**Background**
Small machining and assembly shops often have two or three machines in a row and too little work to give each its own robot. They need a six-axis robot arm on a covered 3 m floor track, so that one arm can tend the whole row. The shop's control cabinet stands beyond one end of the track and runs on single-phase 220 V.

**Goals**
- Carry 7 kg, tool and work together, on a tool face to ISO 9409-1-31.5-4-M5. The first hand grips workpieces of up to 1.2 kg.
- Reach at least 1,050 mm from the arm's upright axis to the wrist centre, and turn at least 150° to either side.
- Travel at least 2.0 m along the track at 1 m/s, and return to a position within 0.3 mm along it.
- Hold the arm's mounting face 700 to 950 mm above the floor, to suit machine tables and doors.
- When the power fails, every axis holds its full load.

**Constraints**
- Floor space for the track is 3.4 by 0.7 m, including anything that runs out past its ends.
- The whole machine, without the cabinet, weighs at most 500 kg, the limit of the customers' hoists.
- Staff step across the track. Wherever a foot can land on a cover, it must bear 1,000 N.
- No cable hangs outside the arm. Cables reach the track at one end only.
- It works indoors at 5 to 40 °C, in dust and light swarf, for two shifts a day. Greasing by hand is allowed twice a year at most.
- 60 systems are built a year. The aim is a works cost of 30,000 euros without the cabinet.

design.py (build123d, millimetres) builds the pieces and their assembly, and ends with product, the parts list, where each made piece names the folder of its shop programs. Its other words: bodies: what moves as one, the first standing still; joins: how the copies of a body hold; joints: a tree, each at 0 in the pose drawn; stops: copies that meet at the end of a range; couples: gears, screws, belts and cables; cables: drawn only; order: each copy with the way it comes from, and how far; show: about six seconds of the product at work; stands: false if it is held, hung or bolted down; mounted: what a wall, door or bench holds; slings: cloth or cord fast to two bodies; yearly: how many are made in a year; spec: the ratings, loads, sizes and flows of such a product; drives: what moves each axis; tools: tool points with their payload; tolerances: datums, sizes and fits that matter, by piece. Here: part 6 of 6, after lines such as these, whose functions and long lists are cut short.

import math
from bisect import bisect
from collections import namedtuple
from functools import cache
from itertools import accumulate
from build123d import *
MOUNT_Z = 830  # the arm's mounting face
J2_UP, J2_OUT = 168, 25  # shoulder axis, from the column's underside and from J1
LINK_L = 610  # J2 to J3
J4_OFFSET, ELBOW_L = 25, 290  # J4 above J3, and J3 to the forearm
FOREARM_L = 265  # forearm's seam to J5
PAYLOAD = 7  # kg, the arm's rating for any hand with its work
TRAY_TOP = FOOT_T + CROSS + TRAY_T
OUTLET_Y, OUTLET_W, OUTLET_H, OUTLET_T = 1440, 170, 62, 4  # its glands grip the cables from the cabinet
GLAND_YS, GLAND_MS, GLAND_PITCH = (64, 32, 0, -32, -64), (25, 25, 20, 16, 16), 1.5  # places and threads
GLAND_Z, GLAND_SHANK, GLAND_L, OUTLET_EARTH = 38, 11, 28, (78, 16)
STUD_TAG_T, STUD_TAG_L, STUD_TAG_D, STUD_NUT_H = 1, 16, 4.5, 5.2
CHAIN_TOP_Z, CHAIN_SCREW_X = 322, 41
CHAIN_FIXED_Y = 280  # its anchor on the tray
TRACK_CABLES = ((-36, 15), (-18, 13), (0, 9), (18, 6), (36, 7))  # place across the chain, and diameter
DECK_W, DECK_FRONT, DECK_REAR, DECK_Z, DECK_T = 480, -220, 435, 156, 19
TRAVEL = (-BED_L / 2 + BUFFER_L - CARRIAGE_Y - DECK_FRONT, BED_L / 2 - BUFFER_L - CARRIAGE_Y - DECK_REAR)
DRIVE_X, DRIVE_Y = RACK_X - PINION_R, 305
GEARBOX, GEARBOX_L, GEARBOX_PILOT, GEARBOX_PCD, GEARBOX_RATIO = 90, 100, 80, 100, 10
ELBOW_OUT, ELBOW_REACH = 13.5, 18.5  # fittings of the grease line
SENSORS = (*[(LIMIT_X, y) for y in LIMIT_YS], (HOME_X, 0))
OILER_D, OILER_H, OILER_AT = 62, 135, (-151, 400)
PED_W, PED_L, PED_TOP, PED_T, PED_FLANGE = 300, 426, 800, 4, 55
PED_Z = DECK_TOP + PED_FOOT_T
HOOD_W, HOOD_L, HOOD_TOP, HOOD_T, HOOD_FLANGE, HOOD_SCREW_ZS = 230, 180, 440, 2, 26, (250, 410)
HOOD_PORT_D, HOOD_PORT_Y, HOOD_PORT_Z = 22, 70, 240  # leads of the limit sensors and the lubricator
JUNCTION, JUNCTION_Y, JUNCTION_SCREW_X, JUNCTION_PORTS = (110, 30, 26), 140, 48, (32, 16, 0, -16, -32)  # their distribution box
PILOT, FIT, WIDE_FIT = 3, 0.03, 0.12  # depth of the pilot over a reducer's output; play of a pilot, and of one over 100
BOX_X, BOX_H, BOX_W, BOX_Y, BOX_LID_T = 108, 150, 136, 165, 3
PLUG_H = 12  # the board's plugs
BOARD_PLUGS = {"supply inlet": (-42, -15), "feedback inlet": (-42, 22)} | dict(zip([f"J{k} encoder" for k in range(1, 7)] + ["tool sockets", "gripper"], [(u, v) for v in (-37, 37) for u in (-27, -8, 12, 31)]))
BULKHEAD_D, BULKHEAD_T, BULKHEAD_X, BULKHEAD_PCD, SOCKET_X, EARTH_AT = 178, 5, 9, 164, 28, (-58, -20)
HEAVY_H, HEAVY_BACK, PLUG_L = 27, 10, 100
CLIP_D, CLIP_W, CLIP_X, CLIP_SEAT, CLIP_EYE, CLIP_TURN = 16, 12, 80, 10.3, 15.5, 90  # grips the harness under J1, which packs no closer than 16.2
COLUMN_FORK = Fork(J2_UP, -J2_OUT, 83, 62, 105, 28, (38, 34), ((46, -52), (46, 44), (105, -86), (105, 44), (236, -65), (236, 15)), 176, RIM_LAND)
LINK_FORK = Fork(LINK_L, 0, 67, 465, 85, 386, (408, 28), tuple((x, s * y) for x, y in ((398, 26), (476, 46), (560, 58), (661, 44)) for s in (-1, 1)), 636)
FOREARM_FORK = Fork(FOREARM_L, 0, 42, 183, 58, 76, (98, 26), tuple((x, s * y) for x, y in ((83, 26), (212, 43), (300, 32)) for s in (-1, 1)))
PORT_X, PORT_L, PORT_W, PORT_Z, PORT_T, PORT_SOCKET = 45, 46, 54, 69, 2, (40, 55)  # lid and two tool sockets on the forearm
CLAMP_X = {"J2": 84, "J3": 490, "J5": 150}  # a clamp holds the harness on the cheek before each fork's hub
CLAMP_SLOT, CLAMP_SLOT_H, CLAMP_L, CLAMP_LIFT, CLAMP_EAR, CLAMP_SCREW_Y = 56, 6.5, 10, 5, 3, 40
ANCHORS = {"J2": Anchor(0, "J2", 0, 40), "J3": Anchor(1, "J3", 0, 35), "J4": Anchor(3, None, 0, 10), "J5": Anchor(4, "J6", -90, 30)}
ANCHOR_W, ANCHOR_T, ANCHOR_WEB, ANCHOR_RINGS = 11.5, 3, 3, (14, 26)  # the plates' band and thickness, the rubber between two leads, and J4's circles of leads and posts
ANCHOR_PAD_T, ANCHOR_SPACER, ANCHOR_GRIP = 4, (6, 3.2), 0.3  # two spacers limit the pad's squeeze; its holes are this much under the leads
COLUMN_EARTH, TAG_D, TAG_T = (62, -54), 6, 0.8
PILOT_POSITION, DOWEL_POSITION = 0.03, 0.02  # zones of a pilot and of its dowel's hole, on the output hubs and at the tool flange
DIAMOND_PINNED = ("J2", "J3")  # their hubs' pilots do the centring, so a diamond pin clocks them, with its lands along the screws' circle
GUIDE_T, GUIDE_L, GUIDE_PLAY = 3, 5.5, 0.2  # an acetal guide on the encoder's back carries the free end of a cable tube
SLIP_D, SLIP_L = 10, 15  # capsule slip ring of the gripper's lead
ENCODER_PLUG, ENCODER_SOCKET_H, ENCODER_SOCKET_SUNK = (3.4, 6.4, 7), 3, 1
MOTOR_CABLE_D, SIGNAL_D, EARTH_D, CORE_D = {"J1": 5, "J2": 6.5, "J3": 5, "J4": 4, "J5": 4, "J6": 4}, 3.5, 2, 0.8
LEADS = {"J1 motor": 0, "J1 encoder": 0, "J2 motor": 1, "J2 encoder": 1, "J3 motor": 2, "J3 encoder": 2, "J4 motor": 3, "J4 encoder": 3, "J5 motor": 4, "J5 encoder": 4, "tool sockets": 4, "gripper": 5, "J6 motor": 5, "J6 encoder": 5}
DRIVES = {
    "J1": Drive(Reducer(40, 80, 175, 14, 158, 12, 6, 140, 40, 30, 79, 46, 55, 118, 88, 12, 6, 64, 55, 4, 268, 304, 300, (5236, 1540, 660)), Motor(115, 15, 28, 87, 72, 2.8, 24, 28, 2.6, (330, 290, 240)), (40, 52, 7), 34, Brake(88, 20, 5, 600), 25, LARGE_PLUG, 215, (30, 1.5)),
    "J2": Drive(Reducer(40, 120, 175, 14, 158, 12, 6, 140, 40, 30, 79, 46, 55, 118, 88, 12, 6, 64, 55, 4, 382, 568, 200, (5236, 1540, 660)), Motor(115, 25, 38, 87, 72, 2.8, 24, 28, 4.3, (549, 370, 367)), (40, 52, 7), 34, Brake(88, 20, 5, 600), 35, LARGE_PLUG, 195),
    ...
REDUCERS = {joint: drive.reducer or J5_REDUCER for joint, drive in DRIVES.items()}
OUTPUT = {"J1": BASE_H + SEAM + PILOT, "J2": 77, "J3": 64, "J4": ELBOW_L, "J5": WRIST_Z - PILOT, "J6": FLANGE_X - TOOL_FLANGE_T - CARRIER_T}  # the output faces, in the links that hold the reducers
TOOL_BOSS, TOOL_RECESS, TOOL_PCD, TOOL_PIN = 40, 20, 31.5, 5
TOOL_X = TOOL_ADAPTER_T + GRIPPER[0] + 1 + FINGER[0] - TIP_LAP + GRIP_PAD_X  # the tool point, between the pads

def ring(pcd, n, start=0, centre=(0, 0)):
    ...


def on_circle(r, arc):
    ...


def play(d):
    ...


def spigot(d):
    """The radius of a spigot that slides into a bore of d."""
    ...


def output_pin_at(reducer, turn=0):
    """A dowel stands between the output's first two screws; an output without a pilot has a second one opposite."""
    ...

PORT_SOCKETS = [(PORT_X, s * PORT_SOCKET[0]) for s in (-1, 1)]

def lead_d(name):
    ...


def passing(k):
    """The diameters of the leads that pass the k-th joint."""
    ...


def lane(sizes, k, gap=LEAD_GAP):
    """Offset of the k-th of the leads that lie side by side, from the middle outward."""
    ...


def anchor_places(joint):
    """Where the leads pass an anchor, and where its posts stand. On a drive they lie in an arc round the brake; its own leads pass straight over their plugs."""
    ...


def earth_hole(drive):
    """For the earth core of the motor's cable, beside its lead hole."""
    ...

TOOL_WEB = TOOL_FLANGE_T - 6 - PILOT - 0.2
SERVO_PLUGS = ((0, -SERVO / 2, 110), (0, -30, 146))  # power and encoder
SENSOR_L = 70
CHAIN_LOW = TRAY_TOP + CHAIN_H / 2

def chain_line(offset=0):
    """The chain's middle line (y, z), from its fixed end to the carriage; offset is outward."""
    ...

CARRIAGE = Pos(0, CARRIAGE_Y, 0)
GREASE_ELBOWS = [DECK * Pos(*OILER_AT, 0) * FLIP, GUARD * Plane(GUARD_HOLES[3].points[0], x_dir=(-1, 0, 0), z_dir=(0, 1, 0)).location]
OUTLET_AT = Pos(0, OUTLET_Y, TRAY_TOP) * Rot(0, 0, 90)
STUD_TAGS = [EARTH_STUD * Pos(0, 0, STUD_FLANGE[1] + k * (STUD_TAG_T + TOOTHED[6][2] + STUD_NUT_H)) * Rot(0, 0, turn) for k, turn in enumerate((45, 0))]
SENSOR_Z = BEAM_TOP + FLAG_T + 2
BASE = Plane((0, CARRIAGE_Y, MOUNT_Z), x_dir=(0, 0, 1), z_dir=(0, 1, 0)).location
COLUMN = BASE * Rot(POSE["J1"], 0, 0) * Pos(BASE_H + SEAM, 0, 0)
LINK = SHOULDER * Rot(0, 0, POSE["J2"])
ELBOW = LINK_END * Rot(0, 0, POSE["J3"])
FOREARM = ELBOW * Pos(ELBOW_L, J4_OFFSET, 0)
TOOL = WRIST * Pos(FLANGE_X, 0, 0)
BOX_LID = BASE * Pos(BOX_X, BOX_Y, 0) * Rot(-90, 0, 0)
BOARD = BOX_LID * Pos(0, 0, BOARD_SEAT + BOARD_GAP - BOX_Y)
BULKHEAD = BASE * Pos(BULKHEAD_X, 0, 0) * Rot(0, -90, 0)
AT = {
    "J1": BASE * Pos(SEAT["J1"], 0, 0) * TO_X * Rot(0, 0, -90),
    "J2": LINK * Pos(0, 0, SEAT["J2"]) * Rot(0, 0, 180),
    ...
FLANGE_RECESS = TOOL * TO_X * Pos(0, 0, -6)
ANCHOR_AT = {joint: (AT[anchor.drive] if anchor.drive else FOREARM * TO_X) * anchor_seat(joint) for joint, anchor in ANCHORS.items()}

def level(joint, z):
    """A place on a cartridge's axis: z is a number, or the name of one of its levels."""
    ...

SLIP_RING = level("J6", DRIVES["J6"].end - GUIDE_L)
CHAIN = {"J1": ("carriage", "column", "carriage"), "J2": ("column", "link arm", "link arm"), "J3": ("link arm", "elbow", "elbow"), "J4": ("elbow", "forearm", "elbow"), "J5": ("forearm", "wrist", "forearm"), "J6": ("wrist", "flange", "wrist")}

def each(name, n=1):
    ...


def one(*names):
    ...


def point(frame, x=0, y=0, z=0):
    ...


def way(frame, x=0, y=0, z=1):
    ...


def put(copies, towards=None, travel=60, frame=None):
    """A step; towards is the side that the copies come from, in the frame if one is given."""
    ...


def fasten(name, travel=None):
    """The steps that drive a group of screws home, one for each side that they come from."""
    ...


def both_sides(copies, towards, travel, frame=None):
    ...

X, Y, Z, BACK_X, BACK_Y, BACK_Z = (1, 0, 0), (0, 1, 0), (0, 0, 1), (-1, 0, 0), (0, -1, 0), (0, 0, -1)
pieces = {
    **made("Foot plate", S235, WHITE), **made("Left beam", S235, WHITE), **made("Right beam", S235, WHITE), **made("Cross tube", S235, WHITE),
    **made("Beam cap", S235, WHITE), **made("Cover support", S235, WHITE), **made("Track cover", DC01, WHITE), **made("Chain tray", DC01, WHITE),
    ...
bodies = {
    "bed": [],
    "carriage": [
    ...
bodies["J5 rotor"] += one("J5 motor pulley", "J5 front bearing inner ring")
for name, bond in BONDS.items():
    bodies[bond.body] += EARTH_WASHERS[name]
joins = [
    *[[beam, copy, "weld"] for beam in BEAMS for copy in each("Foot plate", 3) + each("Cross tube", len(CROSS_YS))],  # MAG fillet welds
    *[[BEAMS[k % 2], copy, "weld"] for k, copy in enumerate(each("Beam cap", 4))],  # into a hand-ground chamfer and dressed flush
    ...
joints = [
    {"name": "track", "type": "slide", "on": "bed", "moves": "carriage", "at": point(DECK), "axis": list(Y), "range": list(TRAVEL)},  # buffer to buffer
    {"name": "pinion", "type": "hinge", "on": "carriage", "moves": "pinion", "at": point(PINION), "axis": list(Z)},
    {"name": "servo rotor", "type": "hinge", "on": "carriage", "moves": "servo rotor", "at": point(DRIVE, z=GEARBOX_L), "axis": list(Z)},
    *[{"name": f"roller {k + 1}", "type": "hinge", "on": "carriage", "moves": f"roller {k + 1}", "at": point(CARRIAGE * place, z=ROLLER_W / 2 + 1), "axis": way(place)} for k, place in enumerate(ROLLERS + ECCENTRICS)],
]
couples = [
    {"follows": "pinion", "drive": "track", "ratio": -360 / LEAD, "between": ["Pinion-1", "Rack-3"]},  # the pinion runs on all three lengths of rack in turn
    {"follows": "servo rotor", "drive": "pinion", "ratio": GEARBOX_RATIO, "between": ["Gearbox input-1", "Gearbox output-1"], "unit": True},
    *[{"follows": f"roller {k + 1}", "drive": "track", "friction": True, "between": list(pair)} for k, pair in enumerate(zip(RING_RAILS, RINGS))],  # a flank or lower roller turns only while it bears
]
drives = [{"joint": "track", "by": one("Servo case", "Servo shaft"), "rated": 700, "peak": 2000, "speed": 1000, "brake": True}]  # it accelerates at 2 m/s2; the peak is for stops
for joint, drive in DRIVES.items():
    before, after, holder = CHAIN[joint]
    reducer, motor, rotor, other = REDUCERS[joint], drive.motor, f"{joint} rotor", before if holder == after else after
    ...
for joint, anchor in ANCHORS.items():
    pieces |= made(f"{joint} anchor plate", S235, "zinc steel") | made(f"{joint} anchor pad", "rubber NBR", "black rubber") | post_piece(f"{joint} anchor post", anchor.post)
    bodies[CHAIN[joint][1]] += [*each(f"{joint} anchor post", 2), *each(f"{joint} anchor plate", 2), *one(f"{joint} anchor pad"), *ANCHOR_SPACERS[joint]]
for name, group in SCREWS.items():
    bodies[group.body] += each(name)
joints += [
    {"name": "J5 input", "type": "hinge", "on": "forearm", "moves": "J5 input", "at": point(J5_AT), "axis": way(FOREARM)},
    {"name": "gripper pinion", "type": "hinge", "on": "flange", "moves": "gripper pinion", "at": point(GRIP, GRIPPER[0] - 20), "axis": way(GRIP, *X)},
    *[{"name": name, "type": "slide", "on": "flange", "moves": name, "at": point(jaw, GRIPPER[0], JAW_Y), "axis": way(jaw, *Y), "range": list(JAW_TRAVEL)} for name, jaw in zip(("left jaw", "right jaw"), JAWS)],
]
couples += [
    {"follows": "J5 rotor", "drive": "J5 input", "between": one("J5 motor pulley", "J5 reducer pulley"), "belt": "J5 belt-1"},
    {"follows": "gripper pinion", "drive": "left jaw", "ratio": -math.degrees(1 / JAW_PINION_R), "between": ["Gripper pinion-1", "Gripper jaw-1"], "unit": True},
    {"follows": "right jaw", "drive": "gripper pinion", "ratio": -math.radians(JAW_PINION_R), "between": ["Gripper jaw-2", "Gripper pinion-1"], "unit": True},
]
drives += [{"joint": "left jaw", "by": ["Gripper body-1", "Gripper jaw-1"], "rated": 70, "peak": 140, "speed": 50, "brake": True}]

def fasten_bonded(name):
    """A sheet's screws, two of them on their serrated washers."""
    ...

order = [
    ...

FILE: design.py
    *both_sides(each("Forearm cover", 2), Z, 40, FOREARM), *fasten("Forearm cover screw"), *both_sides(each("Link cover", 2), Z, 40, LINK), *fasten("Link cover screw"),
    *both_sides(one("Drive side column cover", "Cable side column cover"), Z, 40, COLUMN), *fasten("Column cover screw"),
    put(one("Terminal lid"), Z, 20, BOX_LID), *fasten("Terminal lid screw"),
    {"group": "hood", "steps": [put(one("Motor hood")), put(one("Hood lid"), Z, 20)]}, put(["@hood"], Z, 280), *fasten_bonded("Hood"),
    put(one("Rear panel"), Y, 30), *fasten_bonded("Rear panel"), put(one("Hood grommet"), BACK_X, 20), put(one("Lubricator"), Z, 30),
]

# Electrics. The controller's cabinet is left out. Its five cables run unbroken through the glands at the far end of the bed and through the chain, and are drawn from the glands on
#   Earth: the stud is welded to the bed, and a 2.5 mm2 lead goes on from it to the outlet bracket. Trays, covers and end plates are earthed to the bed by serrated washers.
#     Carriage and pedestal are bolted, on bare ground faces, to the arm's base and the servo, which have their cables' earth cores; panels and hood have serrated washers.
#   310 V link, 4 kVA from 220 V mains: seven servo amplifiers in the cabinet. The stop button brakes the motors, closes the brakes, and then cuts the amplifiers' supply.
#     The arm's six amplifiers monitor position and speed to SIL 2, and brake an axis that passes a limit.
#   24 V, fused at 4 A in the cabinet: brakes 2.6 A, encoders, sensors and lubricator 0.4 A. A second 24 V output feeds only the gripper, 0.5 A, and the tool sockets, 0.5 A.
#   5 V, 0.5 A from the converter on the base board: the six arm encoders. Two 3.6 V cells of 2600 mAh, changed one at a time, keep their turn counts for two years without mains.
#   Cable 1, arm power, 18 phases and earth: the base socket, then a cable to the keyed plug of each motor, and the base's earth screw.
#     Rated and peak current, and cores: J1 4 and 9 A, 0.75 mm2; J2 8 and 15 A, 1.5 mm2; J3 3.5 and 6 A, 0.75 mm2; J4 to J6 at most 2 and 4 A, 0.34 mm2.
#     Each motor cable's fourth core earths its housing and so its link; the column has a lead of its own.
#   Cable 2, arm signals, 30 cores in pairs: the signal socket and the base board, then a cable to each encoder's plug, which passes the brake's pair on, to the tool sockets, and through the slip ring and the flange's socket to the gripper.
#     Each encoder has its own RS-485 pair to its own amplifier; the gripper and the tool sockets have one each to the I/O board.
#     Each brake has its own output in the cabinet. The stop circuit cuts the feed of these outputs, and with a second contact the brakes' common return; it leaves the 24 V supply on.
#     Each brake, the track's too, has a guarded two-pole release button that acts only while it is held: one pole feeds the brake's line straight from the 24 V fuse, and the other
#     bridges the stop's contact in the return. With the stop pressed, that one coil takes its full current (0.5 A at J1 and J2), and the other brakes stay closed.
#   Cable 3, track power, 4 x 1.5 mm2 and a brake pair, 14 A peak: the servo motor. Cable 4: its encoder.
#   Cable 5, track signals: the distribution box, then the two limit sensors, the reference sensor and the lubricator.
#   The five cables in the chain bend to 6 diameters. The arm's leads are threaded link by link with bare crimp contacts, which then click into their plugs.
Stop = namedtuple("Stop", "body at")
BEND = 3.2  # bend radius in diameters
# The leads that pass J1, and the column's earth lead, as the clip packs them.
BUNDLE = ((4.7, -1.2), (1, 2.7), (-2.7, 4.9), (-4, -4.9), (-5.9, -1.6), (0, -2.9), (-2, 0.5), (-0.8, -6.3), (2.7, -5.7), (1.4, 6.2), (4.5, 4.1), (-5.9, 2.1), (-2.7, -2.4))
COIL_R, COIL_PITCH, COIL_TURNS = 2.4, 16, 6  # the slip ring's cores lie coiled in J6's tube, and let the flange's socket out by 35
WRIST_LOOP = 32.5  # how far behind J6's encoder the wrist's leads turn back to their plugs
LOOP_X, LOOP_R, LOOP_TURNS = 41, 70, (120, 75, 30, -15)  # slack in the column's foot: with it, half a metre of harness takes J1's turn
# With a slack loop under the forearm's cover, a quarter of a metre of each lead takes J5's turn. The leads are clamped untwisted with the wrist straight.
J5_LOOP_START, J5_LOOP, J5_LOOP_LIFT = -70, ((5, 30), (33, 20), (33, -5)), 8  # its start and corners from J5's axis, and its height over the cheek


def stops(body, frame, *points):
    return [Stop(body, (frame * Pos(*p)).position) for p in points]


def mark(body, at, heading):
    return [body, [round(v, 2) for v in at], [round(v, 4) for v in heading.normalized()]]


def laid(d, route):
    """Marks along straight runs from stop to stop, with a round bend at each stop."""
    ways = [(b.at - a.at).normalized() for a, b in zip(route, route[1:])]
    marks = [mark(*route[0], ways[0])]
    for stop, before, after in zip(route[1:], ways, ways[1:]):
        reach = BEND * d * math.tan(math.radians(before.get_angle(after)) / 2)
        marks += [mark(stop.body, stop.at - before * reach, before)] + [mark(stop.body, stop.at + after * reach, after)] * (reach > 0.5)
    return marks + [mark(*route[-1], ways[-1])]


def cable(d, marks, finish="black rubber"):
    return {"d": d, "finish": finish, "through": marks}


def track_cable(k, *points):
    """From gland k along the tray and through the chain to a place on the carriage."""
    (x, d), x0, line = TRACK_CABLES[k], -GLAND_YS[k], chain_line()
    high, low = TRAY_TOP + GLAND_Z, TRAY_TOP + d / 2 + 0.5
    tray = stops("bed", Pos(), (x0, OUTLET_Y + OUTLET_T + GLAND_L, high), (x0, OUTLET_Y - 50, high), (x, OUTLET_Y - 170, low), (x, CHAIN_FIXED_Y + 120, low), (x, CHAIN_FIXED_Y + 20, CHAIN_LOW), (x, CHAIN_FIXED_Y - 40, CHAIN_LOW))
    loop = line.edges().filter_by(GeomType.CIRCLE)[0]
    bend = [mark("bed", Vector(x, (loop @ t).X, (loop @ t).Y), Vector(0, (loop % t).X, (loop % t).Y)) for t in (0, 0.25, 0.5, 0.75, 1)]
    return cable(d, laid(d, tray) + bend + laid(d, stops("carriage", CARRIAGE, (x, -PED_L / 2 - 30, CHAIN_TOP_Z), *[(x if p[0] is None else p[0], *p[1:]) for p in points])))


def encoder_end(joint, *run_in):
    return stops(CHAIN[joint][2], level(joint, "end") * DRIVES[joint].encoder_socket, *[(0, 0, -z) for z in (*run_in, ENCODER_PLUG[2])])


def motor_end(joint, *run_in):
    drive = DRIVES[joint]
    return stops(CHAIN[joint][2], AT[joint], *[(-drive.plug_r, 0, z) for z in (*[drive.end - run for run in run_in], drive.back - drive.plug.length)])


def at_anchor(joint, k, *levels):
    """Stops in line with an anchor's hole for the k-th of its leads, counted from the last if k is negative."""
    return stops(CHAIN[joint][1], ANCHOR_AT[joint], *[(*anchor_places(joint)[0][k], z) for z in levels])


def over_anchor(joint, k):
    """The bend just beyond an anchor's pad."""
    anchor = ANCHORS[joint]
    return at_anchor(joint, k, anchor.post + ANCHOR_T + ANCHOR_SPACER[1] + BEND * passing(anchor.passed)[k] + 1)


def out_of_barrel(joint, k, rise, r):
    """From an anchor down the brake's side, and out between its posts."""
    x, y = anchor_places(joint)[0][k]
    return at_anchor(joint, k, rise) + stops(CHAIN[joint][1], ANCHOR_AT[joint], (*on_circle(r, 0.9 * r * math.atan2(y, x)), rise - 1))

def up_j1(sizes, k):
    """Through the clip and the tube, and round the column's foot to its cheek."""
    (a, b), y = BUNDLE[k], lane(sizes, k) - J2_OUT / 2
    loop = [(LOOP_X - b, *ring(2 * (LOOP_R - a), 1, turn)[0]) for turn in LOOP_TURNS]
    return [*stops("carriage", BASE, (CLIP_X - 20, a, b)), *stops("column", COLUMN, (loop[0][0], a, b), *loop, (47, y, -62))]


def through_j1(sizes, k):
    s, z = lane(sizes, k), -COLUMN_FORK.seat - CLAMP_LIFT
    return up_j1([*sizes, EARTH_D], k) + stops("column", COLUMN, (47, s - J2_OUT / 2, z), (96, s - J2_OUT / 2, z), (J2_UP + 4, s / 2 - J2_OUT - 24, -114.5)) + over_anchor("J2", k)


def through_j2(sizes, k):
    s, z = lane(sizes, k) - 2, -LINK_FORK.seat - CLAMP_LIFT
    cheek = stops("link arm", LINK, (150, s, -25), (405, s, -25), (450, s, z), (LINK_L - 60, s + 2, z), (LINK_L + 18, 26 + s / 4, z), (LINK_L + 18, -10, z - 2))
    return out_of_barrel("J2", k - len(sizes), 7, 76) + cheek + over_anchor("J3", k)


def through_j3(sizes, k):
    return out_of_barrel("J3", k - len(sizes), 5.5, 64) + stops("elbow", ELBOW, (110, J4_OFFSET + lane(sizes, k), -20))


def through_j4(sizes, k):
    od, wall = DRIVES["J4"].tube
    x, y = ring(od - 2 * wall - 1 - sizes[k], len(sizes), -90)[-1 - k]
    tube = [*stops("elbow", ELBOW, (160, J4_OFFSET + y, -x)), *stops("forearm", ANCHOR_AT["J4"], (x, y, 0))]
    return tube + at_anchor("J4", k, ANCHORS["J4"].post - 2) + over_anchor("J4", k)


def through_j5(sizes, k):
    """Side by side through the clamp, and one over the other round the loop."""
    s, z = lane(sizes, k), -FOREARM_FORK.seat - CLAMP_LIFT
    loop = [(FOREARM_L + x, y, s - FOREARM_FORK.seat - J5_LOOP_LIFT) for x, y in ((J5_LOOP_START, s), *J5_LOOP, (s, 0))]
    cheek = stops("forearm", FOREARM, (85, s, -20), (135, s, z), (CLAMP_X["J5"] + CLAMP_L, s, z), *loop)
    return cheek + at_anchor("J5", k, ANCHORS["J5"].post - 14, DRIVES["J6"].back - DRIVES["J6"].end + WRIST_LOOP)


# Where each lead ends.
ENDINGS = {
    "J1 motor": stops("carriage", BASE, (40, 20, -24)) + motor_end("J1", 33), "J1 encoder": encoder_end("J1", 28),
    "J2 motor": motor_end("J2"), "J2 encoder": encoder_end("J2"),
    "J3 motor": motor_end("J3"), "J3 encoder": encoder_end("J3"),
    "J4 motor": motor_end("J4", 25), "J4 encoder": encoder_end("J4", 25),
    "J5 motor": motor_end("J5", 14), "J5 encoder": encoder_end("J5", 24),
    "tool sockets": stops("forearm", FOREARM, (*PORT_SOCKETS[1], 0), (*PORT_SOCKETS[1], 12 - PORT_SOCKET[1])),
    "gripper": stops("wrist", SLIP_RING, (0, 0, GUIDE_L - WRIST_LOOP), (0, 0, -SLIP_L)),
    "J6 motor": motor_end("J6", WRIST_LOOP), "J6 encoder": encoder_end("J6", WRIST_LOOP),
}
INSERT_X = BULKHEAD_X - BULKHEAD_T + HEAVY_BACK
BOARD_EDGE_WAY, INLET_WAYS = 59.5, {"supply inlet": (-63, -48), "feedback inlet": (-63, 55)}  # where the leads pass between the board and the box's walls


def arm_cable(name):
    d, last = lead_d(name), list(LEADS).index(name) - len(LEADS)
    if "motor" in name:
        z = 9 * (int(name[1]) - 4)
        start = stops("carriage", BASE, (INSERT_X, -SOCKET_X, z), (INSERT_X + 14, -SOCKET_X, z))
    else:
        u, v = BOARD_PLUGS[name]
        edge, top = math.copysign(BOARD_EDGE_WAY, v), PLUG_H + BEND * d + 0.5
        start = stops("carriage", BOARD, (u, v, PLUG_H), (u, v, top), (u, edge, top), (u, edge, -42), (-56, v / 2, -72))
    ways = [through(passing(k), len(passing(k)) + last) for k, through in enumerate((through_j1, through_j2, through_j3, through_j4, through_j5)[: LEADS[name]])]
    return cable(d, laid(d, [*start, *[stop for part in ways for stop in part], *ENDINGS[name]]), "orange rubber" if "motor" in name else "green rubber")


def winding_leads(joint):
    """The three phases, from the motor's socket up the lead hole."""
    drive = DRIVES[joint]
    d, ends = drive.plug.shank / 4, (drive.back + 6, drive.stack - (drive.motor.length - drive.motor.stack) / 2)
    return [cable(d, laid(d, stops(CHAIN[joint][2], AT[joint], *[(*at, z) for z in ends])), "orange rubber") for at in ring(1.3 * d, 3, 0, (-drive.lead_r, 0))]


def inlet_lead(name):
    """From the signal socket, and over the board's lower edge to its plug."""
    (u, v), (x, y), top = BOARD_PLUGS[name], INLET_WAYS[name], PLUG_H + BEND * 6 + 0.5
    route = stops("carriage", BASE, (INSERT_X, SOCKET_X, -v), (BOX_X + x, SOCKET_X, -v)) + stops("carriage", BOARD, (x, y, -40), (x, y, top), (u, v, top), (u, v, PLUG_H))
    return cable(6, laid(6, route), "green rubber")


def flange_core(k):
    """One of the four cores from the slip ring to the flange's socket; they turn with the flange."""
    end, lean = (SLIP_RING.inverse() * FLANGE_RECESS).position.Z - TOOL_WEB, COIL_PITCH / (2 * math.pi)
    start = (GUIDE_L + end - COIL_TURNS * COIL_PITCH) / 2
    spots = ring(2 * COIL_R, 4, 90 * k) * COIL_TURNS + ring(2 * COIL_R, 1, 90 * k)
    coil = [((x, y, start + n * COIL_PITCH / 4), (-y, x, lean)) for n, (x, y) in enumerate(spots)]
    ends = [((*ring(COIL_R, 1, 90 * (k + side))[0], z), Z) for side, z in ((-1, GUIDE_L), (1, end))]
    return cable(CORE_D, [mark("flange", (SLIP_RING * Pos(*at)).position, Vector(way(SLIP_RING, *heading))) for at, heading in (ends[0], *coil, ends[1])], "green rubber")


def bracket_earth():
    """From the bed's stud, round the first gland, to the outlet bracket's tag."""
    y, z = OUTLET_EARTH
    stud = stops("bed", STUD_TAGS[1], *[(STUD_TAG_L + run, 0, STUD_TAG_D / 2 + 0.2) for run in (0, 18)])
    return cable(3, laid(3, stud + stops("bed", OUTLET_AT, (OUTLET_T + 3, y + 13, z + 13), (OUTLET_T + 1.6, y + 3, z + 3))), "green rubber")


def brake_lead(joint):
    """The encoder's plug passes the brake line on."""
    drive = DRIVES[joint]
    return cable(1.6, laid(1.6, stops(CHAIN[joint][2], AT[joint], *[(0, drive.brake.od / 2 + 0.8, z) for z in (drive.end + 2, drive.back - 5)])), "red rubber")


def earth_core(joint):
    """From the fourth contact of the motor's socket to the tag's screw."""
    drive = DRIVES[joint]
    x, y, z = earth_hole(drive).points[0]
    return cable(1.6, laid(1.6, stops(CHAIN[joint][2], AT[joint], (-drive.plug_r, -drive.plug.w / 2, z - 2.5), (x, y, z - TAG_T - 1.6))), "green rubber")


def column_earth():
    """From the base's earth screw, with the harness as far as the cheek."""
    sizes, z = [*passing(0), EARTH_D], -COLUMN_FORK.seat
    base = stops("carriage", BULKHEAD, *[(EARTH_AT[0] + 2.5, EARTH_AT[1], -rise) for rise in (4, 40)]) + up_j1(sizes, len(sizes) - 1)
    cheek = stops("column", COLUMN, (47, lane(sizes, len(sizes) - 1) - J2_OUT / 2, z - 4), (*COLUMN_EARTH, z - TAG_T - 1.6))
    return cable(EARTH_D, laid(EARTH_D, base + cheek), "green rubber")


def sensor_lead(k, *points):
    x = JUNCTION_PORTS[k + 1]
    return cable(4, laid(4, stops("carriage", CARRIAGE, (x, JUNCTION_Y, PED_Z + JUNCTION[2]), (x, JUNCTION_Y, HOOD_PORT_Z + 5 * k), *points)), "yellow rubber")


def out_of_hood(dy, dz):
    return [(x, PED_L / 2 + HOOD_PORT_Y + dy, HOOD_PORT_Z + dz) for x in (-60, -HOOD_W / 2 - 16)]


PLUG_END_Z, SENSOR_TOP = MOUNT_Z + BULKHEAD_X - BULKHEAD_T - PLUG_L, SENSOR_Z + SENSOR_L
SERVO_PLUG_ENDS = [(DRIVE_X, DRIVE_Y + y - 12, DECK_Z + GEARBOX_L + z) for _, y, z in SERVO_PLUGS]
cables = [
    *[track_cable(k, (None, 0, CHAIN_TOP_Z), (x, 0, 600), (x, 0, PLUG_END_Z)) for k, x in enumerate((-SOCKET_X, SOCKET_X))],
    *[track_cable(k + 2, (None, 40, CHAIN_TOP_Z), (end[0], 170, end[2]), end) for k, end in enumerate(SERVO_PLUG_ENDS)],
    track_cable(4, (None, 40, CHAIN_TOP_Z), (JUNCTION_PORTS[0], JUNCTION_Y, 290), (JUNCTION_PORTS[0], JUNCTION_Y, PED_Z + JUNCTION[2])),
    sensor_lead(0, *out_of_hood(4, 3), (OILER_AT[0], 330, 255), (OILER_AT[0], OILER_AT[1] - OILER_D / 2, 255)),
    sensor_lead(1, *out_of_hood(2, -4), (*SENSORS[1], 228), (*SENSORS[1], SENSOR_TOP)),
    sensor_lead(2, *out_of_hood(-4, 0), (*SENSORS[0], 228), (*SENSORS[0], SENSOR_TOP)),
    sensor_lead(3, (*SENSORS[2], 250), (*SENSORS[2], SENSOR_TOP)),
    inlet_lead("supply inlet"), inlet_lead("feedback inlet"),
    *[arm_cable(name) for name in LEADS],
    *[lead for joint in DRIVES for lead in winding_leads(joint)],
    *[flange_core(k) for k in range(4)],
    cable(SIGNAL_D, laid(SIGNAL_D, stops("forearm", FOREARM, *[(x + 2, y, z) for (x, y), way in zip(PORT_SOCKETS, (1, -1)) for z in (12 - PORT_SOCKET[1], -20)[::way]])), "green rubber"),
    *[brake_lead(joint) for joint in DRIVES],
    cable(3, laid(3, stops("carriage", BASE, *[(x, -SOCKET_X - 10, -27) for x in (INSERT_X, BULKHEAD_X + 22)]) + stops("carriage", BULKHEAD, (*EARTH_AT, -22), (*EARTH_AT, -4))), "green rubber"),  # the arm's earth
    *[earth_core(joint) for joint in DRIVES],
    column_earth(), bracket_earth(),
    cable(4, laid(4, [stop for fitting, runs in zip(GREASE_ELBOWS, ((0, 40), (40, 0))) for stop in stops("carriage", fitting, *[(ELBOW_REACH + run, 0, ELBOW_OUT) for run in runs])]), "white plastic"),  # the grease tube
]


def held_dowel(seat, pilot, dowel_at):
    """A turned piece that seats at the height seat, and is centred by a pilot (r, z); its dowel's hole is placed from these two."""
    (r, z), (x, y, _) = pilot, dowel_at
    return {
        "general": "ISO 2768-mK", "datums": [[0, -round(1.15 * math.hypot(x, y)), seat], [r, 0, z]],
        "features": [{"at": [r, 0, z], "position": PILOT_POSITION}, {"at": list(dowel_at), "size": "H7", "position": DOWEL_POSITION}],
    }


tolerances = {"Tool flange": held_dowel(0, (TOOL_RECESS / 2, -2), (0, TOOL_PCD / 2, -2)), "Tool adapter": held_dowel(0, (spigot(TOOL_RECESS), -2), (0, TOOL_PCD / 2, 2))}
for joint in DIAMOND_PINNED:
    reducer, z = REDUCERS[joint], OUTPUT[joint]
    tolerances[f"{joint} output hub"] = held_dowel(z, ((reducer.outd + play(reducer.outd)) / 2, z - PILOT / 2), (*output_pin_at(reducer)[0], z + 2))

product = {
    "name": "Six-axis arm on a covered 3 m floor track",
    "yearly": 60,
    "pieces": pieces,
    "bodies": bodies,
    "joins": joins,
    "joints": joints,
    "couples": couples,
    "drives": drives,
    "stops": [{"joint": "track", "at": end, "between": ["Carriage plate-1", buffer]} for end, buffer in zip(TRAVEL, ("Buffer-1", "Buffer-3"))],
    "slings": [["Cable chain-1", "bed", "carriage"]],
    "tools": [{"on": "Tool flange-1", "at": point(TOOL, TOOL_X), "payload_kg": PAYLOAD}],  # the arm's own rating; the hand that it wears is rated for WORKPIECE
    "cables": cables,
    "order": order,
    "show": [
        {"move": {"track": -900, "J1": 70, "left jaw": 6}, "seconds": 1.5},
        {"move": {"J2": -85, "J3": 20, "J5": 65, "J6": 90}, "seconds": 1.2},
        {"move": {"left jaw": -3}, "seconds": 0.4},
        {"move": {"J2": -30, "J3": 10, "J5": 30}, "seconds": 0.8},
        {"move": {"track": 600, "J1": -30, "J2": -70, "J3": 35, "J4": 60, "J5": 60, "J6": -90}, "seconds": 1.8},
        {"move": {"left jaw": 6}, "seconds": 0.4},
        {"move": {"track": 0, "J1": 0, "J2": 0, "J3": 0, "J4": 0, "J5": 0, "J6": 0, "left jaw": 0}, "seconds": 1.4},
    ],
    "tolerances": tolerances,
    "stands": False,
    "mounted": each("Foot plate", 3),  # by six M16 floor anchors, which are not drawn
    "spec": {"grams": 440000, "volts": 220},
}
